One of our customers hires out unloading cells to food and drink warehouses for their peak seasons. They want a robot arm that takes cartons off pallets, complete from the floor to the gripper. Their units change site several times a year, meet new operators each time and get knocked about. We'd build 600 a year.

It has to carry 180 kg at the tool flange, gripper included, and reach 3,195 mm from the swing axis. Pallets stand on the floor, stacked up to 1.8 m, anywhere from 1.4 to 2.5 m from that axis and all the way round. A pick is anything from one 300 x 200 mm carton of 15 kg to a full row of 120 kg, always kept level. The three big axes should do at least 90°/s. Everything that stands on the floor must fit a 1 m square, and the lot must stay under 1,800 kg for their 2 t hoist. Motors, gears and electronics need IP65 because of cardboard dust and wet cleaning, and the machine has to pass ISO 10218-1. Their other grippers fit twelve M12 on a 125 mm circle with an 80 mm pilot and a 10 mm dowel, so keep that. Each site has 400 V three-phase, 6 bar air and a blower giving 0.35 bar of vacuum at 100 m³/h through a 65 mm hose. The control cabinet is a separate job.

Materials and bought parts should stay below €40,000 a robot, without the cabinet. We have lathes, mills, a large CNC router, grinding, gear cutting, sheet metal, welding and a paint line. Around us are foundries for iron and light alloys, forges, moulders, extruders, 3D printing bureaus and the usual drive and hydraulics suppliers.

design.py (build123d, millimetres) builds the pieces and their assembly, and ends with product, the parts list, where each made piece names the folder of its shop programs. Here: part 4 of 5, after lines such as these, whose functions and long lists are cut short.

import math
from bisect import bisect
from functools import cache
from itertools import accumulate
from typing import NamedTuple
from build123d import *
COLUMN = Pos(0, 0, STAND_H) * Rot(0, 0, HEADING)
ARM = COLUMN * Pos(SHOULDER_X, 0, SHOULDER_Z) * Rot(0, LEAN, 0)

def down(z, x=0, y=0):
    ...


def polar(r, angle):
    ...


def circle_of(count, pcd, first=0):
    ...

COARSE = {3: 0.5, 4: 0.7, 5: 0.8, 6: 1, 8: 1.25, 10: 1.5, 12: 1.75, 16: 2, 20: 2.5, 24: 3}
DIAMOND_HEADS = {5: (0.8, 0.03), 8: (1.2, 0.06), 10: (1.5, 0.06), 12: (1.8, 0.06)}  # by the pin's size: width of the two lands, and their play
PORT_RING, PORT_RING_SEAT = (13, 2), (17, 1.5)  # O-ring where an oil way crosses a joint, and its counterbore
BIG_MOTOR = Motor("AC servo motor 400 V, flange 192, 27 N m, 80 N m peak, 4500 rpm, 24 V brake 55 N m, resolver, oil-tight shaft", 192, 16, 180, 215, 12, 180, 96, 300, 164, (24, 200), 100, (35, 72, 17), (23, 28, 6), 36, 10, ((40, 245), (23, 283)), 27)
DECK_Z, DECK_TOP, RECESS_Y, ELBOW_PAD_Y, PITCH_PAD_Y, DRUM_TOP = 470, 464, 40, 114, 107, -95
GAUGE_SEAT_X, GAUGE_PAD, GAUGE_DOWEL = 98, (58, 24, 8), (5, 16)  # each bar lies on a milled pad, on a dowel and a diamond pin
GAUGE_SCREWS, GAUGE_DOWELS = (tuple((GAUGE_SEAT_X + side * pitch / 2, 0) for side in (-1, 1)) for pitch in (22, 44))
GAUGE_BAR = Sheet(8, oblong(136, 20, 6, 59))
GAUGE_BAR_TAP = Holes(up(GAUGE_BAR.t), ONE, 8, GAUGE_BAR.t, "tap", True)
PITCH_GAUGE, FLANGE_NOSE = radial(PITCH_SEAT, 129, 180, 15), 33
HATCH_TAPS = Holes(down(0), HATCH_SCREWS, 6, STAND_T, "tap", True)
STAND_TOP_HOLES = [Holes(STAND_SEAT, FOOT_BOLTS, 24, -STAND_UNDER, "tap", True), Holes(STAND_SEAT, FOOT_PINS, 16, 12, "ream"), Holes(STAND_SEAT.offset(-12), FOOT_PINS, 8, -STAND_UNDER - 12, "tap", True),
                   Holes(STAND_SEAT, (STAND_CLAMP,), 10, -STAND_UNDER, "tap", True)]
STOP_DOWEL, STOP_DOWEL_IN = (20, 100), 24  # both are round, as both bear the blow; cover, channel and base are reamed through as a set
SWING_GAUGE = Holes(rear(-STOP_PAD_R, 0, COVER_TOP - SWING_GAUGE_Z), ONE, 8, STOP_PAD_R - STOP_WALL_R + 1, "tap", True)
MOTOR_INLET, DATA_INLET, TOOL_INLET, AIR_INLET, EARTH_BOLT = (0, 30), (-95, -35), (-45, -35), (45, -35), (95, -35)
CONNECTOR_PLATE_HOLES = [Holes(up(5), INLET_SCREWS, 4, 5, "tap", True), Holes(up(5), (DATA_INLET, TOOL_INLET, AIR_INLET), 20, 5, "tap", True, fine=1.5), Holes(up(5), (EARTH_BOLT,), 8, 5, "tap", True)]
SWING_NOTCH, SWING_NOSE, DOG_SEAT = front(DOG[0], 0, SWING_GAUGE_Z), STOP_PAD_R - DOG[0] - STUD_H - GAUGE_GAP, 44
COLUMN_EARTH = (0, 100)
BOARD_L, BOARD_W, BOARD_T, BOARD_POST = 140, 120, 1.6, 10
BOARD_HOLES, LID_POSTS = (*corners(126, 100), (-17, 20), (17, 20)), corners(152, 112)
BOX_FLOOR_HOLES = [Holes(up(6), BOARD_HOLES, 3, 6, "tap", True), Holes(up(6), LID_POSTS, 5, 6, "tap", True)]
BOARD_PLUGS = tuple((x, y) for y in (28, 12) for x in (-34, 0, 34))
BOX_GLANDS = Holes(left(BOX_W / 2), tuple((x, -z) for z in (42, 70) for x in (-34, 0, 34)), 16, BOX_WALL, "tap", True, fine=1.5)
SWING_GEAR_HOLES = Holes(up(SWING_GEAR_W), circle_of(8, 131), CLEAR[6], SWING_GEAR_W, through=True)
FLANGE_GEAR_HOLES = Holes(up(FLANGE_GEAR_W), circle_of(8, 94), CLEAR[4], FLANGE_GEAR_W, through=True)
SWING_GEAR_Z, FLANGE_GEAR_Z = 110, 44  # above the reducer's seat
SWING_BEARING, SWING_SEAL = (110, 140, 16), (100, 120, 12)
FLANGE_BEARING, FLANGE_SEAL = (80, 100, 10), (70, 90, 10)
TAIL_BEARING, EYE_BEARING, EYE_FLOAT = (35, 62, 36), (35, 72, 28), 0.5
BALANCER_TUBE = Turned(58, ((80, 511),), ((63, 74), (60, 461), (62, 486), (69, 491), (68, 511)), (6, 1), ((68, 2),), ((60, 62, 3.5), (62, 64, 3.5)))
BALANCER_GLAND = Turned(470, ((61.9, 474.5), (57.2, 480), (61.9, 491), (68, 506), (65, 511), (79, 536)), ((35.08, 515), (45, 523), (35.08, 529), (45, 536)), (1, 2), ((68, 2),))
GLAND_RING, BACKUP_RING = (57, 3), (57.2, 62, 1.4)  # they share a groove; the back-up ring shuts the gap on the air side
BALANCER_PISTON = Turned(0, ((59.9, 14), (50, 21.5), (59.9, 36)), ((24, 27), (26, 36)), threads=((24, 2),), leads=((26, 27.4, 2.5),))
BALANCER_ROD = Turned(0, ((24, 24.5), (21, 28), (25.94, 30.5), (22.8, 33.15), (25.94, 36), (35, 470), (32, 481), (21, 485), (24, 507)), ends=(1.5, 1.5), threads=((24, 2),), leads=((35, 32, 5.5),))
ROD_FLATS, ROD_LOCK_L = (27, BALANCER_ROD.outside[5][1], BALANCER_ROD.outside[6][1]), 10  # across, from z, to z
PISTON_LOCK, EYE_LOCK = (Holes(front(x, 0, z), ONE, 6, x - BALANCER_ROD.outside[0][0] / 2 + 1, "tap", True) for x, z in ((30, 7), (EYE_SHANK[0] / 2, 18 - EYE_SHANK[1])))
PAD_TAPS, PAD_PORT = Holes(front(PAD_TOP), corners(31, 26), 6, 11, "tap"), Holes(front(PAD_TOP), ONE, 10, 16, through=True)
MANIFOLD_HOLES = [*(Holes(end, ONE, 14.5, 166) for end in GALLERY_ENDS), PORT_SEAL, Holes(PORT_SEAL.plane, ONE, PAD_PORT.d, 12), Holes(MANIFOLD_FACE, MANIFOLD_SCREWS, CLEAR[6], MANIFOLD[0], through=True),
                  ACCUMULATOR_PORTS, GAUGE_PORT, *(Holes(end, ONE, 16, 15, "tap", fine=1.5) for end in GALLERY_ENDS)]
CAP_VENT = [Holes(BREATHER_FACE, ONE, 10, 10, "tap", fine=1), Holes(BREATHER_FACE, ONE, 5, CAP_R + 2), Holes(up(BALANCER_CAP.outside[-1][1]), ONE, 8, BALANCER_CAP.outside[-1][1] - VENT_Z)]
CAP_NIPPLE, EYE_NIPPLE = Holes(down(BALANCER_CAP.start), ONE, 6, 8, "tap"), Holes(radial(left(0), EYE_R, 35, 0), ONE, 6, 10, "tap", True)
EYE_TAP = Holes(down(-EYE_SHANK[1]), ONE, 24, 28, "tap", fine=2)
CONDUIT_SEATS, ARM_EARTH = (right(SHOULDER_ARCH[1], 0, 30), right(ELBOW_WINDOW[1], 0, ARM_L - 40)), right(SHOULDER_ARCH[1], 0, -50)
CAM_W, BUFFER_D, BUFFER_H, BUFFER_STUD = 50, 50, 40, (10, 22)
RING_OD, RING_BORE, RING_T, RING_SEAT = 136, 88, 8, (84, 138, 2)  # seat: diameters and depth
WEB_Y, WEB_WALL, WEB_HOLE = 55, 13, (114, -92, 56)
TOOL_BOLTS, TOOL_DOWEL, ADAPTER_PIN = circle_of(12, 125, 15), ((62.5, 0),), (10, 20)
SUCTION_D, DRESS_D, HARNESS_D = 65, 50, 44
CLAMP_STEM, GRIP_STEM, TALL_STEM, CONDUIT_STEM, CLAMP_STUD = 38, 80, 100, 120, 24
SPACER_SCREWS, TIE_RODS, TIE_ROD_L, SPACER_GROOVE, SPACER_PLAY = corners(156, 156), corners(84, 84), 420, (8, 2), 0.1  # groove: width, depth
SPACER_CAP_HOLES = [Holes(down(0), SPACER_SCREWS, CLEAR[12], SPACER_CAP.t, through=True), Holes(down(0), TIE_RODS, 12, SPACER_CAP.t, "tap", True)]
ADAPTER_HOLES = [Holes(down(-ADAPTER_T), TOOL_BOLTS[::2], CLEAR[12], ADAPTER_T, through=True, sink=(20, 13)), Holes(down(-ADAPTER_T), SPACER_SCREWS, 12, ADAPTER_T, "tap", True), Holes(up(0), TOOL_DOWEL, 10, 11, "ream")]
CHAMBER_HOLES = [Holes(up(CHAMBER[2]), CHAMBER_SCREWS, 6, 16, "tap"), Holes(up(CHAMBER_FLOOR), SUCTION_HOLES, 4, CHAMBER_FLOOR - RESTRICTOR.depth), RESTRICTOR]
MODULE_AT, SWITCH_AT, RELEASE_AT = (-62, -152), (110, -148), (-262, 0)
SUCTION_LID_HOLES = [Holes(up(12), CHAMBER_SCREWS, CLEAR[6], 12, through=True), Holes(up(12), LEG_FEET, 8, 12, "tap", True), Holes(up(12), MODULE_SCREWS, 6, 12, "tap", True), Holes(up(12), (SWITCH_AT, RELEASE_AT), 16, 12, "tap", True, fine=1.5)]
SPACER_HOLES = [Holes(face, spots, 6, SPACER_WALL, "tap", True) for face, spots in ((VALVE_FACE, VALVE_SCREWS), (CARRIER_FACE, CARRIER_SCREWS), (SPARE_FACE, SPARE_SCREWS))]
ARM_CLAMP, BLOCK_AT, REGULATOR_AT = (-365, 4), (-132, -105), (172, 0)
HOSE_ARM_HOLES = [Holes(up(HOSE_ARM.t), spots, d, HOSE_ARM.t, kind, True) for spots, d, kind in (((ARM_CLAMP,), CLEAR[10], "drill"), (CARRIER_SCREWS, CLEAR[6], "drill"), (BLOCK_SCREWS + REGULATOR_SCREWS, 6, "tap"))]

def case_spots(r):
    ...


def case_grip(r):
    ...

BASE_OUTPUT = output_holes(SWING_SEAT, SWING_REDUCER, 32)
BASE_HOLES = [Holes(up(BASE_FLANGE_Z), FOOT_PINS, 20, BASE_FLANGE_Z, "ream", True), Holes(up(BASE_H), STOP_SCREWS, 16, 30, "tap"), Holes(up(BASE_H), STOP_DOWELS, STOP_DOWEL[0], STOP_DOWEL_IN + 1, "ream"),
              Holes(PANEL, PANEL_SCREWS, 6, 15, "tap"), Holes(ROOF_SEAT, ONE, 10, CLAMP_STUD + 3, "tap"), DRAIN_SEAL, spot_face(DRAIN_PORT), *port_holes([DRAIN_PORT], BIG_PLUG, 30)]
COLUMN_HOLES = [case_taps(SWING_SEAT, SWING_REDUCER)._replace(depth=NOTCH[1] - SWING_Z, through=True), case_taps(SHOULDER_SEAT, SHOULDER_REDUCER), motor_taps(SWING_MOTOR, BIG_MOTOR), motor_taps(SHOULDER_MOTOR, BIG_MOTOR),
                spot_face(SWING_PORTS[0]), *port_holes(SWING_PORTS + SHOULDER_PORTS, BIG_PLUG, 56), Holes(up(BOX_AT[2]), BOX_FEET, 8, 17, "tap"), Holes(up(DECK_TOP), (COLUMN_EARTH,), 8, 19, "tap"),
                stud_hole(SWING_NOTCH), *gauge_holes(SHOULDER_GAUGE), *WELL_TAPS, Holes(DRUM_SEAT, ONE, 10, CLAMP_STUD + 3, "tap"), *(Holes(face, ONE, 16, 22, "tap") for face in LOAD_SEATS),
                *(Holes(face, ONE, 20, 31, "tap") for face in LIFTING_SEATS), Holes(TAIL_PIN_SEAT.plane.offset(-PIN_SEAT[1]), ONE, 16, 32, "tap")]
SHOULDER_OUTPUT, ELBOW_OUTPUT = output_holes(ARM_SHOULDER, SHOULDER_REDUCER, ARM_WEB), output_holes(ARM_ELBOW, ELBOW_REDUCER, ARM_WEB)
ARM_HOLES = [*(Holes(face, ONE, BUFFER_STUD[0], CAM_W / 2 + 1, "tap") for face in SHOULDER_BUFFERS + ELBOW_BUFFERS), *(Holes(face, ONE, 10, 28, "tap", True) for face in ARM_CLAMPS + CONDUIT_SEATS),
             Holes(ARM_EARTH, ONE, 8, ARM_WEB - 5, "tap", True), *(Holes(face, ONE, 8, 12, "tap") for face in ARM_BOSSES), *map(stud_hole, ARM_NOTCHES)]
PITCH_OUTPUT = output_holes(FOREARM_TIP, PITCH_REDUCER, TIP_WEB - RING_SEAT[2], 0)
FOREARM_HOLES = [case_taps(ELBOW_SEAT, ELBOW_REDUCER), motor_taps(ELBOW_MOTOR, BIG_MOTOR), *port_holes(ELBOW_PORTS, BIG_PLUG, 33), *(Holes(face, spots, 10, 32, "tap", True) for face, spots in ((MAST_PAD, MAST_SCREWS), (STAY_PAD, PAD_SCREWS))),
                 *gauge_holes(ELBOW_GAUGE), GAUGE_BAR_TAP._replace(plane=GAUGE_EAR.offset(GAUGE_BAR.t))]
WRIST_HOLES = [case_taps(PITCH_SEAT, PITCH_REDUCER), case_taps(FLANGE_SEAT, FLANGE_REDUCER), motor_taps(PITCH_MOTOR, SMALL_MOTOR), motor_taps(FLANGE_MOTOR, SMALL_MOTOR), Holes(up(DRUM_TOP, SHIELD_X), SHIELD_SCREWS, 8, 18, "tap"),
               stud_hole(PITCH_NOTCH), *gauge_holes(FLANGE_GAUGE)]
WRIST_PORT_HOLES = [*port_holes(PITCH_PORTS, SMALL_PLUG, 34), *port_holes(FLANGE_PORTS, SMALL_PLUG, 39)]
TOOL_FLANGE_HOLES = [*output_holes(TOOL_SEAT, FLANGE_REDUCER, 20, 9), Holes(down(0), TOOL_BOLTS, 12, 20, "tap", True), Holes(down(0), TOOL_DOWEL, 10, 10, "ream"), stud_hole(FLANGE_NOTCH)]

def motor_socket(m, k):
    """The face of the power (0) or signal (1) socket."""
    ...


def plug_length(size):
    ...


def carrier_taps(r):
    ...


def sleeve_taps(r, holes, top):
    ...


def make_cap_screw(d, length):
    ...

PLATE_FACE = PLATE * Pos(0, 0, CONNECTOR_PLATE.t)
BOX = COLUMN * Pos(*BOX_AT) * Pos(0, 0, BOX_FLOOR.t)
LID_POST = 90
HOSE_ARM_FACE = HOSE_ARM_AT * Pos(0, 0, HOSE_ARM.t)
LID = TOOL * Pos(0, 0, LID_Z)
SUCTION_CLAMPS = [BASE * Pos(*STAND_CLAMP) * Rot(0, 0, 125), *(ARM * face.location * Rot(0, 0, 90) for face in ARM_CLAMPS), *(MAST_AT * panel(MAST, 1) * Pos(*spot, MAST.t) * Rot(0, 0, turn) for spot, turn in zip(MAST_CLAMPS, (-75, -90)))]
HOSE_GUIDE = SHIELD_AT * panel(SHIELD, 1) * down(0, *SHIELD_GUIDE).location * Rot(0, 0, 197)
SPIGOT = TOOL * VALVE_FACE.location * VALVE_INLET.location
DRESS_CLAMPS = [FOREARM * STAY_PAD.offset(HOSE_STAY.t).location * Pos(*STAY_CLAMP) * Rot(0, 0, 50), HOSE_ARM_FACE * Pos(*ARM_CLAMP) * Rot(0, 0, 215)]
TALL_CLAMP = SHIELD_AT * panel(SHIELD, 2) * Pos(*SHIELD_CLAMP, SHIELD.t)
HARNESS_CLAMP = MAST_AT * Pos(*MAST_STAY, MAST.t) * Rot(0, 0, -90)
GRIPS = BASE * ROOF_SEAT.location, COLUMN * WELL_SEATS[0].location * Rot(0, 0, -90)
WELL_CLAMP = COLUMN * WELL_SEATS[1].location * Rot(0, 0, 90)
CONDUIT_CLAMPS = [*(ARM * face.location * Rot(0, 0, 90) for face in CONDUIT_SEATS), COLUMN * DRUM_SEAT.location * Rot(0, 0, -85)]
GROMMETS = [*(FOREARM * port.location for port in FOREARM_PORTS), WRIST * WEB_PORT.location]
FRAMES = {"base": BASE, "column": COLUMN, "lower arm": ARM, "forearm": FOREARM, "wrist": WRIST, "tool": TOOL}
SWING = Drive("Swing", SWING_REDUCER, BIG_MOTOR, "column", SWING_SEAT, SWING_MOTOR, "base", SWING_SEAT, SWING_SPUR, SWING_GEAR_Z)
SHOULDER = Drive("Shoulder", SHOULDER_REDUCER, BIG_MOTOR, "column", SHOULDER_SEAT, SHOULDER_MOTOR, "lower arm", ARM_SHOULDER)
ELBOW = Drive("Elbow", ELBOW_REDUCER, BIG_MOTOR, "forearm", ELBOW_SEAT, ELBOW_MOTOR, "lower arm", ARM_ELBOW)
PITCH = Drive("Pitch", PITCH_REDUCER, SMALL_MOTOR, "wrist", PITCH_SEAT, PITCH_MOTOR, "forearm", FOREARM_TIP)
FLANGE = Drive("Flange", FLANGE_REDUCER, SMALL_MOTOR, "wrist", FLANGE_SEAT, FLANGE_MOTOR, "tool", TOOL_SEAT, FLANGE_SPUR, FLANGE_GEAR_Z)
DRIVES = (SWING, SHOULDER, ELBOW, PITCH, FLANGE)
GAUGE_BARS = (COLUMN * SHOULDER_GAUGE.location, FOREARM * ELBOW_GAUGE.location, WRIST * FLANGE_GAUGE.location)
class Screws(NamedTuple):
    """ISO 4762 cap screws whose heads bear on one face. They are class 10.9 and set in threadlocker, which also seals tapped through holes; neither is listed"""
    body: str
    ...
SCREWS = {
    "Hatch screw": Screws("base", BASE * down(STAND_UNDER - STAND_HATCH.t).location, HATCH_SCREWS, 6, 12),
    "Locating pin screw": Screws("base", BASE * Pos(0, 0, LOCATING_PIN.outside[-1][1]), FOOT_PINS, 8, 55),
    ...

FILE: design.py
SCREWS |= {f"{drive.name} gauge screw": Screws(drive.housing, at * Pos(0, 0, GAUGE_BAR.t), GAUGE_SCREWS, 6, 18) for drive, at in zip((SHOULDER, ELBOW, FLANGE), GAUGE_BARS)}
for drive, holes in zip(DRIVES, (BASE_OUTPUT, SHOULDER_OUTPUT, ELBOW_OUTPUT, PITCH_OUTPUT, TOOL_FLANGE_HOLES)):
    SCREWS[f"{drive.name} case screw"] = Screws(drive.housing, drive.case * down(-case_grip(drive.reducer)).location, case_spots(drive.reducer), *drive.reducer.case_bolts[1::2])
    SCREWS[f"{drive.name} carrier screw"] = Screws(drive.output, FRAMES[drive.output] * holes[0].plane.offset(RING_T if drive is PITCH else -holes[0].sink[1]).location, holes[0].spots, *drive.reducer.out_bolts[1::2])
    SCREWS[f"{drive.name} motor screw"] = Screws(drive.housing, drive.face * Pos(0, 0, drive.motor.flange_t), circle_of(4, drive.motor.pcd, 45), drive.motor.screw, 35 if drive.motor is BIG_MOTOR else 25)


def screws(name):
    s = SCREWS[name]
    return [s.face * Pos(*spot) * make_cap_screw(s.d, s.length) for spot in s.spots]


def point(place, *xyz):
    return [round(v, 4) for v in (place * Pos(*xyz or (0, 0, 0))).position]


def toward(place, *xyz):
    return [round(v, 7) for v in (place * Pos(*xyz or (0, 0, 1))).position - place.position]


# ---------------------------------------------------------------- cable ways
BUNDLE_R, TRUNK_R, BUNDLE_TURN, EARTH_COLOUR = 13, 15, -60, "#7a9a1e plastic"


def on(link, *points):
    """Points of a cable's way in a link's frame: (x, y, z) or (x, y, z, direction)."""
    return [(link, Vector(point(FRAMES[link], *p[:3])), Vector(toward(FRAMES[link], *p[3])).normalized() if len(p) > 3 else None) for p in points]


def end(link, place, z, way):
    """Where a cable leaves a plug or gland (way 1) or enters it (-1)."""
    return [(link, Vector(point(place, 0, 0, z)), Vector(toward(place)) * way)]


def clamped(link, place, d, stem=CLAMP_STEM):
    return [(link, Vector(point(place, 0, 0, stem + d / 2)), Vector(toward(place, 1, 0, 0)))]


def directed(way):
    """Gives each free point the direction of the circle through it and its neighbours."""
    out = []
    for k, (link, p, direction) in enumerate(way):
        if direction is None:
            chords = [b[1] - a[1] for a, b in zip(way[max(k - 1, 0):k + 1], way[max(k, 1):k + 2])]
            direction = sum((c / c.length ** 2 for c in chords), Vector()).normalized()
        out.append((link, p, direction))
    return out


def strand(way, angle, r=BUNDLE_R):
    """One of the cables that lie round the middle of a bundle."""
    out, side = [], Vector(0, 0, 1)
    for link, p, direction in directed(way):
        side = (side - direction * side.dot(direction)).normalized()
        u, v = polar(r, angle + BUNDLE_TURN)
        out.append((link, p + side * u + direction.cross(side) * v, direction))
    return out


def cable(d, *stretches, finish="black rubber"):
    way = directed([p for stretch in stretches for p in stretch])
    return {"d": d, "finish": finish, "through": [[link, [round(v, 1) for v in p], [round(v, 3) for v in direction]] for link, p, direction in way]}


def trunk():
    """From the clamp in the base round the twist loop and up the tube of axis 1 to the clamp on the column."""
    below, above = ([p for x in (-16, 16) for p in clamped(link, at * Pos(x, 0), HARNESS_D, GRIP_STEM)] for link, at in zip(("base", "column"), GRIPS))
    return below + on("base", (-90, -52, 82), (60, -150, 55), (205, -36, 38), (114, 87, 39), (22, 66, 90), (0, 0, 215, (0, 0, 1))) + above


def from_base(inlet, angle, depth=14, r=TRUNK_R):
    """From a connector in the base to the column."""
    return end("base", PLATE_FACE * Pos(*inlet), -depth, -1) + strand(trunk(), angle, r)


def gland(k):
    return end("column", BOX * BOX_GLANDS.plane.location * Pos(*BOX_GLANDS.spots[k]), 26, 1)


def from_board(k):
    """From the board's connector k through its gland."""
    (link, p, direction), = gland(k)
    return end("column", BOX * Pos(*BOARD_PLUGS[k]), BOARD_POST + BOARD_T, 1) + [(link, p - direction * 36, direction), (link, p, direction)]


def to_plug(drive, k):
    return end(drive.housing, drive.plugs[k], plug_length(drive.motor.sockets[k][0]), -1)


def reverse(way):
    return [(link, p, -direction) for link, p, direction in way[::-1]]


def grommet(link, k, way):
    return end(link, GROMMETS[k], -14 * way, way) + end(link, GROMMETS[k], 14 * way, way)


def cables():
    arch = trunk() + on("column", (0, 0, 712, (0, 0, 1)), (-42, -6, 814), (-143, -21, 856), (-243, -36, 815), (-288, -42, 712))
    shoulder_loop = (arch + clamped("column", WELL_CLAMP, HARNESS_D) + on("column", (-301, -87, 476, (0, -1, -1)), (-294, -190, 430, (0.1, -1, -0.05))) + clamped("column", CONDUIT_CLAMPS[2], HARNESS_D, CONDUIT_STEM) + on("column", (-30, -425, 415))
                     + on("lower arm", (-135, -425, -295), (-28, -345, -158)) + clamped("lower arm", CONDUIT_CLAMPS[0], HARNESS_D, CONDUIT_STEM))
    arm_way = shoulder_loop + on("lower arm", (0, -302, 250), (0, -292, 650), (0, -260, 1100)) + clamped("lower arm", CONDUIT_CLAMPS[1], HARNESS_D, CONDUIT_STEM) + on("lower arm", (25, -282, 1400))
    harness = (arm_way + on("forearm", (130, -310, 135), (330, -195, 262)) + clamped("forearm", HARNESS_CLAMP, HARNESS_D) + on("forearm", (590, -160, 200), (510, -165, 95), (375, -150, 20), (308, -108, 3)) + grommet("forearm", 0, -1)
               + on("forearm", (385, 22, 0), (700, -12, 10), (925, -30, 0)) + grommet("forearm", 1, 1) + on("forearm", (1075, -195, -35))
               + on("wrist", (10, -190, -75), (WEB_HOLE[0], -70, WEB_HOLE[1], (0.1, 1, 0))) + grommet("wrist", 2, -1) + on("wrist", (WEB_HOLE[0], 150, WEB_HOLE[1], (0, 1, 0))))
    to_column, to_tail, to_arm, to_elbow = len(trunk()), len(arch), len(shoulder_loop), len(arm_way) + 1
    black_hose = (clamped("forearm", DRESS_CLAMPS[0], DRESS_D) + on("forearm", (1040, -198, 58)) + on("wrist", (130, -192, 265)) + clamped("wrist", TALL_CLAMP, DRESS_D, TALL_STEM)
                  + on("wrist", (655, -185, 215), (665, -255, -10), (462, -262, -170)) + on("tool", (-214, -88, -20)) + clamped("tool", DRESS_CLAMPS[1], DRESS_D))
    dress = arm_way + on("forearm", (130, -315, 75), (320, -235, 50), (540, -205, -80), (740, -190, -215)) + black_hose
    slack_loop = on("base", (-590, -250, 50), (-800, -420, 30), (-640, -670, 50), (-240, -600, 140))  # behind the base, for the whole range of axis 1
    module = [end("tool", LID * Pos(MODULE_AT[0] + x, MODULE_AT[1]), 56, 1) for x in (-36, -12, 12, 36)]
    valves, earth = HOSE_ARM_FACE * Pos(*BLOCK_AT), end("column", COLUMN * Pos(*COLUMN_EARTH, DECK_TOP), 5, 1)
    return [
        cable(14, from_base((20, 30), 218, 24), on("column", (-5, 45, 700), (-38, 100, 722)), to_plug(SWING, 0)),
        cable(14, from_base((40, 30), 128, 24), on("column", (27, 25, 690), (5, 86, 718), (-45, 120, 678), (-24, 105, 577), (120, 105, 582, (1, 0, 0)), (193, 157, 562), (226, 241, 554)), to_plug(SHOULDER, 0)),
        cable(14, from_base((-20, 30), 0, 24, 0), directed(harness)[to_column:to_elbow], on("forearm", (215, -150, 232), (200, 50, 255), (135, 285, 215)), to_plug(ELBOW, 0)),
        cable(11, from_base((-40, 30), 0, 24), strand(harness, 0)[to_column:], on("wrist", (112, 225, -84)), to_plug(PITCH, 0)),
        cable(11, from_base((0, 30), 77, 24), strand(harness, 88)[to_column:], on("wrist", (140, 235, -45), (190, 220, 45)), to_plug(FLANGE, 0)),
        cable(8, from_board(5), on("column", (-370, 135, 778), (-146, 207, 787), (-76, 161, 768)), to_plug(SWING, 1)),
        cable(8, from_board(4), on("column", (-380, 160, 790), (-130, 160, 815), (-15, 90, 740), (45, 88, 640), (120, 105, 598, (1, 0, 0)), (200, 175, 590), (235, 288, 590)), to_plug(SHOULDER, 1)),
        cable(8, from_board(2), on("column", (-365, 105, 745), (-305, 40, 715)), strand(harness, 170)[to_tail:to_elbow], on("forearm", (228, -150, 236), (212, 60, 258), (135, 322, 205)), to_plug(ELBOW, 1)),
        cable(8, from_board(1), on("column", (-375, 122, 745), (-295, 45, 715)), strand(harness, 132)[to_tail:], on("wrist", (108, 262, -90)), to_plug(PITCH, 1)),
        cable(8, from_board(0), on("column", (-385, 140, 745), (-283, 50, 715)), strand(harness, 44)[to_tail:], on("wrist", (135, 250, -30), (190, 225, 80)), to_plug(FLANGE, 1)),
        cable(8, from_base(DATA_INLET, 38), on("column", (26, 12, 730), (-30, 60, 835), (-170, 130, 850), (-400, 170, 808)), reverse(from_board(3))),
        cable(8, from_base(EARTH_BOLT, 173, 16), on("column", (0, 52, 664), (-12, 100, 628)), reverse(earth), finish=EARTH_COLOUR),
        cable(8, earth, on("column", (35, 55, 600)), strand(harness, 208)[to_column:to_arm], on("lower arm", (45, -288, 86), (82, -256, 18), (35, -226, -42)), end("lower arm", ARM * ARM_EARTH.location, 5, -1), finish=EARTH_COLOUR),
        cable(10, from_base(TOOL_INLET, 267), strand(dress, 250)[to_column:], on("tool", (-422, -20, -200), (-345, -80, -238), (-190, -110, -230), (-165, -190, -480)), reverse(module[0])),
        cable(12, from_base(AIR_INLET, 312), strand(dress, 304)[to_column:], on("tool", (-425, 50, -175), (-360, 115, -170), (0, 120, -175), (205, 150, -150, (1, 0, 0)), (276, 88, -138, (0, -1, 0)), (214, 25, -130, (-1, 0, 0))), finish="light grey plastic"),
        cable(5, module[1], on("tool", (-110, -185, -600), (-150, -175, -420), (-145, -80, -260)), end("tool", valves, 70, -1)),
        cable(5, module[3], on("tool", (10, -150, -640), (80, -148, -620)), end("tool", LID * Pos(*SWITCH_AT), 90, -1), finish="light grey plastic"),
        cable(8, on("tool", (130, 25, -140, (-1, 0, 0)), (92, 40, -185), (60, 95, -320), (-90, 95, -350), (-132, 54, -293, (0, 0, 1))), finish="white plastic"),
        cable(8, end("tool", valves * Pos(0, 25), 70, 1), on("tool", (-120, -120, -260), (0, -200, -340), (200, -160, -320), (190, -130, -245), (90, -130, -240, (-1, 0, 0))), finish="white plastic"),
        cable(8, end("tool", valves * Pos(0, -25), 70, 1), on("tool", (-190, -70, -330), (-270, -90, -560), (RELEASE_AT[0], -25, -630, (0, 1, 0))), finish="white plastic"),
        cable(SUCTION_D, clamped("base", SUCTION_CLAMPS[0], SUCTION_D), slack_loop, on("column", (-170, -415, 235), (50, -480, 360)), on("lower arm", (-105, -485, -100)), clamped("lower arm", SUCTION_CLAMPS[1], SUCTION_D), clamped("lower arm", SUCTION_CLAMPS[2], SUCTION_D),
              on("lower arm", (-45, -365, 1340)), on("forearm", (-20, -165, 305)), clamped("forearm", SUCTION_CLAMPS[3], SUCTION_D), clamped("forearm", SUCTION_CLAMPS[4], SUCTION_D), on("forearm", (795, 22, 303)),
              on("wrist", (-86, 125, 292), (93, 146, 333), (301, 58, 362), (429, 3, 275)), clamped("wrist", HOSE_GUIDE, SUCTION_D), on("wrist", (491, 48, 8), (489, 35, -106), (452, -17, -206), (404, -70, -299)),
              end("tool", SPIGOT, 0, -1), finish="#e2dad4 plastic"),
        cable(DRESS_D, black_hose),
        *(cable(HARNESS_D, stretch, finish="black plastic") for stretch in (directed(harness)[to_tail:to_arm], directed(harness)[to_elbow - 3:to_elbow + 2])),  # conduits over shoulder and elbow
    ]


# ---------------------------------------------------------------- parts list, bodies, joints and order
ORANGE, GREY = "#ee5a0c paint", "#b9bac2 paint"
IRON, CAST_ALU, S235, S355, ALU, SHEET_ALU, GEAR_STEEL, ALLOY = "ductile iron", "aluminium A356", "mild steel S235", "structural steel S355", "aluminium 6061-T6", "aluminium 5052-H32", "case-hardening steel 16MnCr5", "alloy steel 42CrMo4"  # the A356 castings come from the foundry in T6
MADE = {
    "Stand foot": (S235, GREY), "Stand leg": (S235, GREY), "Stand rail": (S235, GREY), "Stand top": (S235, GREY), "Round pin": ("steel C45", "blackened steel"), "Flat pin": ("steel C45", "blackened steel"),
    "Base": (IRON, "#242426 paint"), "Stop channel": (S355, "blackened steel"), "Stop cover": (S355, "blackened steel"), "Stop slider": (S355, "blackened steel"), "Stop sleeve": (S235, "blackened steel"),
    "Connector gasket": ("foam", "black rubber"), "Connector plate": (S235, "zinc steel"), "Swing tube": ("steel C45", "blackened steel"),
    "Column": (IRON, ORANGE), "Lower arm": (IRON, ORANGE), "Forearm": (CAST_ALU, ORANGE), "Wrist housing": (CAST_ALU, ORANGE), "Tool flange": (ALLOY, ORANGE), "Wrist tube": ("steel C45", "blackened steel"),
    "Swing gear": (GEAR_STEEL, "steel"), "Swing pinion": (GEAR_STEEL, "steel"), "Flange gear": (GEAR_STEEL, "steel"), "Flange pinion": (GEAR_STEEL, "steel"),
    "Box floor": (S235, "black paint"), "Box wall": (S235, "black paint"), "Box lid": (S235, "black paint"), "Box gasket": ("foam", "black rubber"), "Converter board": ("FR4", "green"),
    "Balancer tube": (S355, "black paint"), "Balancer manifold": (S355, "black paint"), "Balancer cap": (S355, "black paint"), "Balancer gland": (IRON, "blackened steel"), "Balancer piston": (IRON, "steel"),
    "Balancer rod": ("hardened shaft steel", "ground steel"), "Balancer eye": ("steel C45", "blackened steel"), "Balancer pin": (ALLOY, "blackened steel"), "Pin washer": ("steel C45", "blackened steel"),
    "Hose mast": (SHEET_ALU, "aluminium"), "Hose stay": (SHEET_ALU, "aluminium"), "Wrist shield": (SHEET_ALU, "aluminium"), "Hose arm": (SHEET_ALU, "aluminium"),
    "Gripper adapter": (ALU, "aluminium"), "Spacer plate": (ALU, "aluminium"), "Spacer tube": (ALU, "aluminium"), "Gripper bridge": (SHEET_ALU, "aluminium"), "Gripper leg": (SHEET_ALU, "aluminium"),
    "Suction duct": (ALU, "black anodised aluminium"), "Suction lid": (ALU, "aluminium"), "Suction chamber": (ALU, "aluminium"), "Suction pad": ("foam", "black rubber"),
    "Stand hatch": (S235, GREY), "Balancer pad": (S355, "black paint"), "Gauge bar": (S235, ORANGE), "Notch stud": ("steel C45", "blackened steel"), "Spacer cap": (ALU, "aluminium"), "Gripper web": (SHEET_ALU, "aluminium"),
    "Eye pin": (ALLOY, "blackened steel"), "Pressure ring": (S355, "zinc steel"),
}
# thousandths of each reducer's mass: case, carrier, a crank, a disc, a main bearing, input gear, centre bearing
REDUCER_SHARES = ((235, 446, 28, 90, 20, 9, 4), (280, 405, 37, 75, 24, 4, 0), (276, 398, 35, 76, 28, 11, 0), (330, 357, 35, 68, 30, 10, 0), (360, 332, 9, 93, 31, 22, 9))


def many(name, *numbers):
    """The copies 1 to n of a piece, or those from one number to another."""
    first, last = (1, *numbers)[-2:]
    return [f"{name}-{k}" for k in range(first, last + 1)]


def ones(*names):
    return [f"{name}-1" for name in names]


def screw_copies(name):
    return many(name, len(SCREWS[name].spots))


def thread(male, d, pitch, z0, z1, place=Location()):
    return {"male": male, "d": d, "pitch": pitch, "from": point(place, 0, 0, z0), "to": point(place, 0, 0, z1)}


def tapped(*patterns):
    return [thread(False, h.d, h.pitch, 0, -h.depth, h.plane.location * Pos(*spot)) for h in patterns if h.kind == "tap" for spot in h.spots]


def turned_threads(t):
    return [thread(steps is t.outside, d, pitch, z0, z1) for d, pitch in t.threads for steps in (t.outside, t.inside) for (size, z1), z0 in zip(steps, (t.start, *(z for _, z in steps))) if size == d]


def unit(name, finish, grams, *threads, material="steel"):
    return {"bought": name, "material": material, "finish": finish, "grams": round(grams), **({"threads": list(threads)} if threads else {})}


def o_ring(d, cord):
    return {"bought": f"ORING {d:g}x{cord}", "material": "rubber NBR"}


def diamond_pin(d, length):
    return {"bought": f"diamond locating pin {d} x {length}, press-in shank m6, head {d - DIAMOND_HEADS[d][1]:g}, hardened and ground", "material": "steel", "finish": "ground steel"}

def pieces():
    listed = {name: {"folder": name.lower().replace(" ", "_"), "material": material, "finish": finish} for name, (material, finish) in MADE.items()}
    for name, threads in {
        "Stand top": tapped(HATCH_TAPS, *STAND_TOP_HOLES), "Base": tapped(*BASE_HOLES), "Connector plate": tapped(*CONNECTOR_PLATE_HOLES), "Column": tapped(*COLUMN_HOLES), "Lower arm": tapped(*ARM_HOLES), "Forearm": tapped(*FOREARM_HOLES),
        "Wrist housing": tapped(*WRIST_HOLES, *WRIST_PORT_HOLES), "Tool flange": tapped(*TOOL_FLANGE_HOLES), "Box floor": tapped(*BOX_FLOOR_HOLES), "Box wall": tapped(BOX_GLANDS),
        "Balancer tube": turned_threads(BALANCER_TUBE), "Balancer cap": tapped(*CAP_VENT, CAP_NIPPLE), "Balancer gland": turned_threads(BALANCER_GLAND), "Balancer piston": turned_threads(BALANCER_PISTON) + tapped(PISTON_LOCK),
        "Balancer rod": turned_threads(BALANCER_ROD), "Balancer eye": tapped(EYE_TAP, EYE_LOCK, EYE_NIPPLE), "Balancer manifold": tapped(*MANIFOLD_HOLES), "Balancer pad": tapped(PAD_TAPS),
        "Stop cover": tapped(SWING_GAUGE), "Gauge bar": tapped(GAUGE_BAR_TAP), "Hose arm": tapped(*HOSE_ARM_HOLES),
        "Gripper adapter": tapped(*ADAPTER_HOLES), "Spacer cap": tapped(*SPACER_CAP_HOLES), "Spacer tube": tapped(*SPACER_HOLES), "Suction lid": tapped(*SUCTION_LID_HOLES), "Suction chamber": tapped(*CHAMBER_HOLES),
    }.items():
        listed[name]["threads"] = threads
    listed |= {name: {"bought": f"ISO4762 M{s.d}x{s.length}"} for name, s in SCREWS.items()}
    for drive, shares in zip(DRIVES, REDUCER_SHARES):
        n, r, m = drive.name, drive.reducer, drive.motor
        case, carrier, crank, disc, bearing, gear, centre = (share * r.kg for share in shares)
        sleeve = {"Swing": (SWING_GEAR_HOLES, SWING_GEAR_Z), "Flange": (FLANGE_GEAR_HOLES, FLANGE_GEAR_Z)}.get(n)
        sockets = [(size, 1.5 if size > 30 else 1) for size, _ in m.sockets]
        listed |= {  # each unit's mass is shared among its parts, in thousandths
            f"{n} reducer case": unit(r.name, ORANGE, case), f"{n} reducer carrier": unit(r.name, "blackened steel", carrier, *tapped(carrier_taps(r))),
            f"{n} reducer crank": unit(r.name, "steel", crank), f"{n} reducer disc": unit(r.name, "ground steel", disc), f"{n} reducer bearing": unit(r.name, "chrome", bearing),
            f"{n} reducer seal": unit(r.name, "#6b3a26 plastic", 2 * r.kg, material="rubber FKM"), f"{n} reducer input": unit(r.name, "steel", gear, *(tapped(sleeve_taps(r, *sleeve)) if sleeve else [])),
            f"{n} motor case": unit(m.name, "black paint", 280 * m.kg, *(thread(True, *sockets[k], 0, 16, motor_socket(m, k).location) for k in (0, 1)), material="aluminium"),
            f"{n} motor stator": unit(m.name, "copper", 380 * m.kg), f"{n} motor rotor": unit(m.name, "steel", 230 * m.kg, thread(False, m.end_screw, COARSE[m.end_screw], -m.shaft_l, 2 * m.end_screw + 2 - m.shaft_l)),
            f"{n} motor brake": unit(m.name, "zinc steel", 80 * m.kg), f"{n} motor resolver": unit(m.name, "brass", 10 * m.kg), f"{n} motor bearing": unit(m.name, "chrome", 10 * m.kg),
            f"{n} power plug": unit(f"keyed power plug M{sockets[0][0]}, 3 phases, earth and brake pair, 630 V {70 if m is BIG_MOTOR else 30} A", "zinc steel", 7 * sockets[0][0], thread(False, *sockets[0], 0, 14)),
            f"{n} signal plug": unit("keyed signal plug M23, 12 poles", "zinc steel", 110, thread(False, *sockets[1], 0, 14)),
            f"{n} case O ring": o_ring(r.spigot - 5, 3), f"{n} motor O ring": o_ring(m.pilot - 4, 2), f"{n} dowel": diamond_pin(r.dowel, 2 * r.dowel),
        }
        if r.hollow:
            listed[f"{n} reducer centre bearing"] = unit(r.name, "chrome", centre)
    for n, bearing, seal, washer, grams in (("Swing", SWING_BEARING, SWING_SEAL, 10, 250), ("Flange", FLANGE_BEARING, FLANGE_SEAL, 6, 75)):
        listed |= {f"{n} gear bearing {ring}": unit("thin section bearing {} x {} x {}, radial, sealed and greased".format(*bearing), "ground steel", grams, material="bearing steel") for ring in ("inner", "outer")}
        listed[f"{n} tube seal"] = unit("rotary shaft seal {} x {} x {}, type A, fkm".format(*seal), "black rubber", seal[0] * 0.7, material="rubber FKM")
        listed[f"{n} pinion washer"] = unit(f"heavy washer DIN 6340 M{washer}, hardened", "blackened steel", {10: 17, 6: 4}[washer])
    stud, plug = thread(True, 10, 1.5, 0, -CLAMP_STUD), unit("magnetic screw plug M16x1.5 with captive seal", "zinc steel", 24, thread(True, 16, 1.5, 0, -12))
    return listed | {
        "Foot washer": {"bought": "ISO7089 M24"}, "Foot bolt": {"bought": "ISO4017 M24x65"}, "Earth bolt": {"bought": "ISO4017 M8x16"}, "Earth nut": {"bought": "ISO4032 M8"},
        "Bridge nut": {"bought": "ISO7040 M12"}, "Holder nut": {"bought": "ISO7040 M10"}, "Adapter dowel": diamond_pin(*ADAPTER_PIN),
        "Tie rod": {"bought": f"ROD M12x{TIE_ROD_L}"}, "Tie rod washer": {"bought": "ISO7089 M12"}, "Tie rod nut": {"bought": "ISO7040 M12"},  # the rods are class 8.8
        "Stop dowel": {"bought": "ISO2338 {}x{}".format(*STOP_DOWEL)}, "Gauge dowel": {"bought": "ISO2338 {}x{}".format(*GAUGE_DOWEL)}, "Rod set screw": {"bought": f"ISO4026 M6x{ROD_LOCK_L}"}, "Port O ring": o_ring(*PORT_RING),
        "Swing tube O ring": o_ring(100, 2), "Wrist tube O ring": o_ring(68, 2), "Balancer O ring": o_ring(*GLAND_RING), "Piston O ring": o_ring(22.5, 2), "Gauge diamond pin": diamond_pin(*GAUGE_DOWEL),
        "Balancer back-up ring": unit("back-up ring {} x {} x {}, PTFE, scarf-cut, ISO 3601-4".format(*BACKUP_RING), "white plastic", 1, material="PTFE") | {"flexible": True},
        "Plate spacer": unit("spacer ring 6.4 x 12 x 2", "zinc steel", 1),
        "Motor inlet": unit("heavy-duty connector 24B, bulkhead housing with coded modules, 690 V 70 A", "grey paint", 480, material="aluminium"),
        "Signal inlet": unit("keyed panel connector M23, 17 poles, 24 V 9 A", "zinc steel", 70, thread(True, 20, 1.5, 0, -14)),
        "Air inlet": unit("push-in bulkhead union for 12 mm tube, 10 bar", "brass", 55, thread(True, 20, 1.5, 0, -14), material="brass"),
        "Oil plug": plug, "Bursting plug": {**plug, "bought": "bursting disc in a plug M16x1.5 with captive seal, 238 bar +/- 5%"},
        "Filling coupling": unit("hydraulic test coupling M16x1.5 with check valve, captive seal and cap, 630 bar", "zinc steel", 80, thread(True, 16, 1.5, 0, -12)),
        "Breather": unit("sintered breather M10x1", "brass", 7, thread(True, 10, 1, 0, -7), material="brass"),
        "Rod wiper": unit("metal-cased rod wiper 35 x 45 x 7", "black rubber", 9, material="rubber NBR"),
        "Wrist oil plug": unit("magnetic screw plug M10x1 with captive seal", "zinc steel", 8, thread(True, 10, 1, 0, -8)),
        **{f"{name} cartridge": unit(f"gauge cartridge M8 x {reach} for axis zeroing, sprung pin with 6 mm of stroke, with cap", "zinc steel", 27 + reach / 3, thread(True, 8, 1.25, 0, -reach))
           for name, reach in (("Zeroing", GAUGE_BAR.t), ("Swing", SWING_NOSE), ("Flange", GAUGE_BAR.t + FLANGE_NOSE))},
        **dict.fromkeys(("Shoulder buffer", "Elbow buffer"), unit("stop buffer 50 x 40, polyurethane 92 Shore A, with one M10 stud of 22 mm", "black rubber", 140, thread(True, 10, 1.5, 0, -BUFFER_STUD[1]), material="polyurethane rubber")),
        "Board standoff": unit("male-female hexagon standoff M3 x 10 + 6", "brass", 2, thread(True, 3, 0.5, 0, -6), thread(False, 3, 0.5, BOARD_POST, BOARD_POST - 7.5), material="brass"),
        "Lid standoff": unit("male-female hexagon standoff M5 x 90 + 6", "brass", 40, thread(True, 5, 0.8, 0, -6), thread(False, 5, 0.8, LID_POST, LID_POST - 12.5), material="brass"),
        "Cable gland": unit("cable gland M16 x 1.5 for a tapped wall, cable 8 mm, IP68", "zinc steel", 25, thread(True, 16, 1.5, 0, -8), material="brass"),
        "Piston seal": unit("hydraulic polyurethane U-cup 50 x 60 x 7, 400 bar", "blue", 6, material="polyurethane rubber"), "Rod seal": unit("hydraulic polyurethane U-cup 35 x 45 x 7, 400 bar", "blue", 4, material="polyurethane rubber"),
        **dict.fromkeys(("Tail bearing inner", "Tail bearing outer"), unit("double-row cylindrical roller bearing NNF 5007, {} x {} x {}, sealed, with circlip grooves and grease holes".format(*TAIL_BEARING), "ground steel", 225, material="bearing steel")),
        **dict.fromkeys(("Eye bearing inner", "Eye bearing outer"), unit("spherical roller bearing {} x {} x {}, sealed, with grease holes".format(*EYE_BEARING), "ground steel", 260, material="bearing steel")),
        "Tail circlip": unit("shaft circlip DIN 471 62 x 2, groove 59 x 2.15", "blackened steel", 14, material="spring steel") | {"flexible": True},
        "Eye circlip": unit("bore circlip DIN 472 72 x 2.5, groove 75 x 2.65", "blackened steel", 20, material="spring steel") | {"flexible": True},
        "Grease nipple": unit("grease nipple M6, DIN 71412 A, straight", "zinc steel", 3, thread(True, 6, 1, 0, -5.5)),
        **{f"Lid seal {part}": {"bought": "bonded seal M5, 5.7 x 9 x 1, nitrile", "material": material, "finish": finish, "grams": grams} for part, material, finish, grams in (("ring", "steel", "zinc steel", 0.2), ("lip", "rubber NBR", "black rubber", 0.02))},
        "Accumulator": unit("diaphragm accumulator 0.95 l, 280 bar, nitrogen at 80 bar, stud M18x1.5 with captive seal to ISO 9974-2", "black paint", 3400, thread(True, 18, 1.5, 0, -12)),
        "Pressure gauge": unit("pressure gauge 63, 0 to 400 bar, stud M12x1.5 below with captive seal to ISO 9974-2", "stainless steel", 200, thread(True, 12, 1.5, 0, -12)),
        "Forearm grommet": unit("split cable grommet for a 72 mm hole, bore 38", "black rubber", 90, material="rubber"), "Wrist grommet": unit("split cable grommet for a 56 mm hole, bore 38", "black rubber", 45, material="rubber"),
        "Conduit holder": unit("hinged hose holder 47 on a long stem, M10 stud", "black plastic", 260, stud),
        "Suction hose holder": unit("hinged hose holder 68 with M10 stud", "black plastic", 170, stud), "Dress hose holder": unit("hinged hose holder 53 with M10 stud", "black plastic", 140, stud),
        "Tall hose holder": unit("hinged hose holder 53 on a long stem, M10 stud", "black plastic", 240, stud), "Harness holder": unit("hinged hose holder 47 with M10 stud", "black plastic", 130, stud),
        "Harness clamp": unit("screwed cable clamp 40 to 44 with rubber lining, on a long stem, M10 stud", "black plastic", 220, stud), "Tube bush": unit("push-in cable bush for a 90 mm bore", "black plastic", 45, material="nylon PA6"),
        "Hose clip": unit("worm-drive hose clip DIN 3017, 50 to 70 x 12", "stainless steel", 30, material="stainless steel"), "Hose guide": unit("hinged hose guide 68 with a sliding ring, M10 stud", "#e2dad4 plastic", 170, stud),
        "Hose cuff": unit("soft screw-on cuff for spiral hose 65, on a 60 mm spigot", "#e2dad4 plastic", 35, material="polyurethane rubber"),
        "Duct ring": unit("closed-cell foam ring 60 x 70 x 6", "black rubber", 2, material="foam"), "Chamber seal": unit("round sealing cord 3.5 mm, spliced endless", "black rubber", 25, material="rubber NBR"),
        "Suction valve": unit("air-piloted vacuum valve DN50, flanged, open without power", "black paint", 2400, material="aluminium"),
        "Pilot valves": unit("manifold with three solenoid valves, 24 V 1 W", "black plastic", 520, material="aluminium"),
        "Filter regulator": unit("air filter regulator with gauge, 10 bar", "light grey paint", 780, material="aluminium"),
        "IO module": unit("fieldbus I/O module, 24 V, four keyed M12 plugs, IP67", "#b0173f plastic", 260, material="PBT-GF30"),
        "Vacuum switch": unit("vacuum switch 24 V, -1 to 0 bar, M16x1.5, M12 plug", "stainless steel", 180, thread(True, 16, 1.5, 0, -10)),
        "Release valve": unit("air-piloted vacuum release valve with silencer, M16x1.5", "aluminium", 650, thread(True, 16, 1.5, 0, -10), material="aluminium"),
    }


def reducer_copies(n):
    return [*ones(*(f"{n} reducer {part}" for part in ("case", "carrier", "seal"))), *many(f"{n} reducer crank", 3), *many(f"{n} reducer disc", 2), *many(f"{n} reducer bearing", 2)]


def stator_copies(n):
    return [*ones(*(f"{n} motor {part}" for part in ("case", "stator", "brake", "resolver"))), *many(f"{n} motor bearing", 2)]


def bodies():
    listed = {
        "base": ["Base-1"],
        "stop": [*many("Stop slider", 2), "Stop sleeve-1"],
        "column": [*ones("Column", "Box floor", "Box wall", "Box lid", "Box gasket", "Converter board", "Balancer pin", "Pin washer"), "Earth bolt-2", *many("Board standoff", len(BOARD_HOLES)), *many("Lid standoff", 4), *many("Cable gland", 6), *many("Oil plug", 4),
                   *ones("Notch stud", "Zeroing cartridge", "Gauge bar", "Tail bearing inner"), *ones("Gauge dowel", "Gauge diamond pin"), *many("Lid seal ring", 4), *many("Lid seal lip", 4), "Harness holder-2", "Harness clamp-2", "Conduit holder-3"],
        "cylinder": [*ones("Balancer tube", "Balancer cap", "Balancer gland", "Balancer manifold", "Rod seal", "Rod wiper", "Pressure gauge", "Bursting plug", "Filling coupling", "Breather", "Balancer O ring", "Balancer back-up ring"), *many("Accumulator", 2),
                     *many("Balancer pad", 2), "Port O ring-2", *ones("Tail bearing outer", "Grease nipple"), *many("Tail circlip", 2)],
        "rod": [*ones("Balancer piston", "Balancer rod", "Balancer eye", "Piston seal", "Piston O ring", "Eye bearing outer", "Eye circlip"), "Grease nipple-2", *many("Rod set screw", 2)],
        "lower arm": [*ones("Lower arm", "Eye pin", "Eye bearing inner"), "Pin washer-2", *many("Shoulder buffer", 2), *many("Elbow buffer", 2), *many("Suction hose holder", 2, 3), *many("Conduit holder", 2), *many("Notch stud", 2, 3), "Earth bolt-3"],
        "forearm": [*ones("Forearm", "Pressure ring", "Hose mast", "Hose stay", "Dress hose holder", "Harness holder"), *many("Suction hose holder", 4, 5), *many("Oil plug", 5, 6),
                    *many("Zeroing cartridge", 2, 3), "Gauge bar-2", "Gauge dowel-2", "Gauge diamond pin-2", *many("Forearm grommet", 2), *many("Holder nut", 4)],
        "wrist": [*ones("Wrist housing", "Wrist shield", "Tall hose holder", "Flange cartridge", "Wrist grommet"), *many("Wrist oil plug", 4), "Gauge bar-3", "Gauge dowel-3", "Gauge diamond pin-3", "Notch stud-4", "Holder nut-5", "Holder nut-7", "Hose guide-1"],
        "tool": [*ones("Tool flange", "Wrist tube", "Wrist tube O ring", "Gripper adapter", "Adapter dowel", "Spacer tube", "Gripper bridge", "Suction duct", "Suction lid", "Suction chamber", "Suction pad", "Hose arm", "Suction valve",
                       "Pilot valves", "Filter regulator", "IO module", "Vacuum switch", "Release valve", "Spacer plate", "Spacer cap", "Chamber seal"), "Dress hose holder-2", "Holder nut-6", "Notch stud-5", *many("Gripper leg", 2), *many("Gripper web", 2), *many("Duct ring", 2), *many("Bridge nut", 4),
                 *many("Tie rod", 4), *many("Tie rod washer", 4), *many("Tie rod nut", 4), *ones("Hose cuff", "Hose clip")],
    }
    for drive in DRIVES:
        n, axis = drive.name, drive.name.lower()
        listed[drive.housing] += [*ones(*(f"{n} {part}" for part in ("reducer case", "reducer seal", "case O ring", "motor O ring", "power plug", "signal plug"))), *many(f"{n} reducer bearing", 2), *stator_copies(n)]
        listed[drive.output] += ones(f"{n} reducer carrier", f"{n} dowel")
        listed |= {f"{axis} {part} {k}": [f"{n} reducer {part}-{k}"] for part, count in (("crank", 3), ("disc", 2)) for k in range(1, count + 1)}
        if drive.spur:
            listed[drive.housing] += ones(f"{n} gear bearing outer", f"{n} tube seal")
            listed[drive.output] += ones(f"{n} reducer centre bearing")
            listed[f"{axis} gear"] = ones(f"{n} gear", f"{n} reducer input", f"{n} gear bearing inner")
        listed[f"{axis} rotor"] = ones(f"{n} motor rotor", *((f"{n} pinion", f"{n} pinion washer") if drive.spur else (f"{n} reducer input",)))
    for name, s in SCREWS.items():
        listed[s.body] += screw_copies(name)
    return listed


def hinge(name, parent, child, place, *limits):
    return {"name": name, "type": "hinge", "on": parent, "moves": child, "at": point(place), "axis": toward(place), **({"range": list(limits)} if limits else {})}


def gearing():
    """Joints and couples inside the five drives: rotor, spur stage, cranks and discs."""
    joints, couples, links = [], [], list(FRAMES)
    for drive in DRIVES:
        n, axis, r = drive.name, drive.name.lower(), drive.reducer
        way = 1 if links.index(drive.output) > links.index(drive.housing) else -1
        joints.append(hinge(f"{axis} rotor", drive.housing, f"{axis} rotor", drive.rotor))
        first = f"{axis} gear" if drive.spur else f"{axis} rotor"
        couples.append({"follows": first, "drive": axis, "ratio": way * r.ratio, "between": ones(f"{n} reducer input", f"{n} reducer carrier"), "unit": True})
        if drive.spur:
            joints.append(hinge(first, drive.housing, first, drive.gear))
            couples.append({"follows": f"{axis} rotor", "drive": first, "ratio": -drive.spur.wheel / drive.spur.pinion, "between": ones(f"{n} pinion", f"{n} gear")})
        for k, place in enumerate(drive.cranks, 1):
            joints.append(hinge(f"{axis} crank {k}", drive.output, f"{axis} crank {k}", place))
            couples.append({"follows": f"{axis} crank {k}", "drive": first, "ratio": -r.pins[0] / r.ratio, "between": [f"{n} reducer crank-{k}", f"{n} reducer input-1"], "unit": True})
        for k, side in ((1, 1), (2, -1)):
            joints.append(hinge(f"{axis} disc {k}", f"{axis} crank 1", f"{axis} disc {k}", drive.cranks[0] * Pos(side * r.throw, 0, 0)))
            couples.append({"follows": f"{axis} disc {k}", "drive": axis, "ratio": way * r.pins[0], "between": [f"{n} reducer disc-{k}", f"{n} reducer case-1"], "unit": True})
    return joints, couples


def joins():
    welds = [*((f"Stand leg-{k}", other) for k in range(1, 5) for other in (f"Stand foot-{k}", "Stand top-1")), *((f"Stand rail-{k + 1}", f"Stand leg-{(k + j) % 4 + 1}") for k in range(8) for j in (0, 1)),
             ones("Box wall", "Box floor"), *((piece, "Balancer tube-1") for piece in ("Balancer cap-1", *many("Balancer pad", 2))), *((wedge, "Stop sleeve-1") for wedge in many("Stop slider", 2)),
             *((web, leg) for web in many("Gripper web", 2) for leg in many("Gripper leg", 2))]  # MAG fillets; TIG on aluminium
    # Dowels, seals and the wiper are drawn at their nominal sizes; they are sold with their interference
    presses = [ones("Rod wiper", "Balancer gland"), ones("Swing tube", "Base"), ones("Wrist tube", "Tool flange"), ones("Adapter dowel", "Gripper adapter"), ones("Hose cuff", "Suction valve"),
               *((dowel, "Base-1") for dowel in many("Stop dowel", 2)), *((bush, "Swing tube-1") for bush in many("Tube bush", 2)), *zip(many("Gauge dowel", 3) + many("Gauge diamond pin", 3), 2 * ones("Column", "Forearm", "Wrist housing")),
               ones("Tail bearing inner", "Balancer pin"), ones("Eye bearing inner", "Eye pin"), *(ones(f"{d.name} dowel", link) for d, link in zip(DRIVES, ("Base", "Lower arm", "Lower arm", "Forearm", "Tool flange")))]
    for n, housing in (("Swing", "Column"), ("Flange", "Wrist housing")):
        presses += [ones(f"{n} gear bearing inner", f"{n} gear"), ones(f"{n} tube seal", housing)]  # the outer ring slides in
    glued = [ones("Suction pad", "Suction chamber"), *zip(many("Notch stud", 5), ones("Column", "Lower arm", "Lower arm", "Wrist housing", "Tool flange"))]  # adhesive film; retaining compound
    snapped = [*((grommet, "Forearm-1") for grommet in many("Forearm grommet", 2)), ones("Wrist grommet", "Wrist housing")]
    return [[*pair, kind] for kind, pairs in (("weld", welds), ("press", presses), ("glue", glued), ("snap", snapped), ("clamp", [ones("Hose clip", "Hose cuff")])) for pair in pairs]


def put(copies, place=None, travel=60, way=(0, 0, 1)):
    """A step of the order; the copies come along `way` of that place."""
    copies = copies if isinstance(copies, list) else [copies if copies[0] == "@" or copies[-1].isdigit() else f"{copies}-1"]
    return {"put": copies, **({"from": toward(place, *way), "travel": travel} if place is not None else {})}


def each(name, places, travel=40, first=1):
    return [put(f"{name}-{k}", place, travel) for k, place in enumerate(places, first)]


def tighten(name):
    return put(screw_copies(name), SCREWS[name].face, SCREWS[name].length + 25)


def led_in(copies, place, *moves):
    """A step whose way has a corner; the moves run from the seat outward."""
    return {"put": copies, "path": [toward(place, *step) for step in moves]}


def group(name, *steps):
    return {"group": name, "steps": list(steps)}


BACK = (0, 0, -1)


def gear_group(drive):
    """A hollow reducer's centre gear comes loose. It takes spur gear and bearing on the press's table, so that no force passes through the reducer."""
    n = drive.name
    return group(f"{n} centre gear", put(f"{n} gear"), put(f"{n} reducer input", drive.case, 60, BACK), tighten(f"{n} gear screw"), put(ones(f"{n} gear bearing inner", f"{n} gear bearing outer"), drive.case))


def reducer_group(drive):
    n = drive.name
    parts = reducer_copies(n) + ones(f"{n} reducer centre bearing" if drive.spur else f"{n} reducer input")
    return group(f"{n} reducer", put(parts), put(f"{n} case O ring", drive.case, 120), *([put(f"@{n} centre gear", drive.case)] if drive.spur else []))


def press_dowel(drive):
    """Into the bare link; the carrier slips over its head."""
    return put(f"{drive.name} dowel", drive.carrier, 30)


def press_gauge_pins(bar):
    return [put(f"{pin}-{bar}", GAUGE_BARS[bar - 1]) for pin in ("Gauge dowel", "Gauge diamond pin")]


def motor_group(drive):
    n = drive.name
    pinion = [put(f"{n} pinion", drive.face, 50, BACK), put(f"{n} pinion washer", drive.face, 30, BACK), tighten(f"{n} pinion screw")] if drive.spur else []
    return group(f"{n} motor", put([*stator_copies(n), f"{n} motor rotor-1"]), put(f"{n} motor O ring", drive.face, 50, BACK), *pinion)


def fit_drive(drive):
    n = drive.name
    seal = [put(f"{n} tube seal", drive.case, 200, BACK)] if drive.spur else []
    return [*seal, put(f"@{n} reducer", drive.case, 200, BACK), tighten(f"{n} case screw"), put(f"@{n} motor", drive.face, 330), tighten(f"{n} motor screw"), put(f"{n} power plug", drive.plugs[0], 18), put(f"{n} signal plug", drive.plugs[1], 18)]
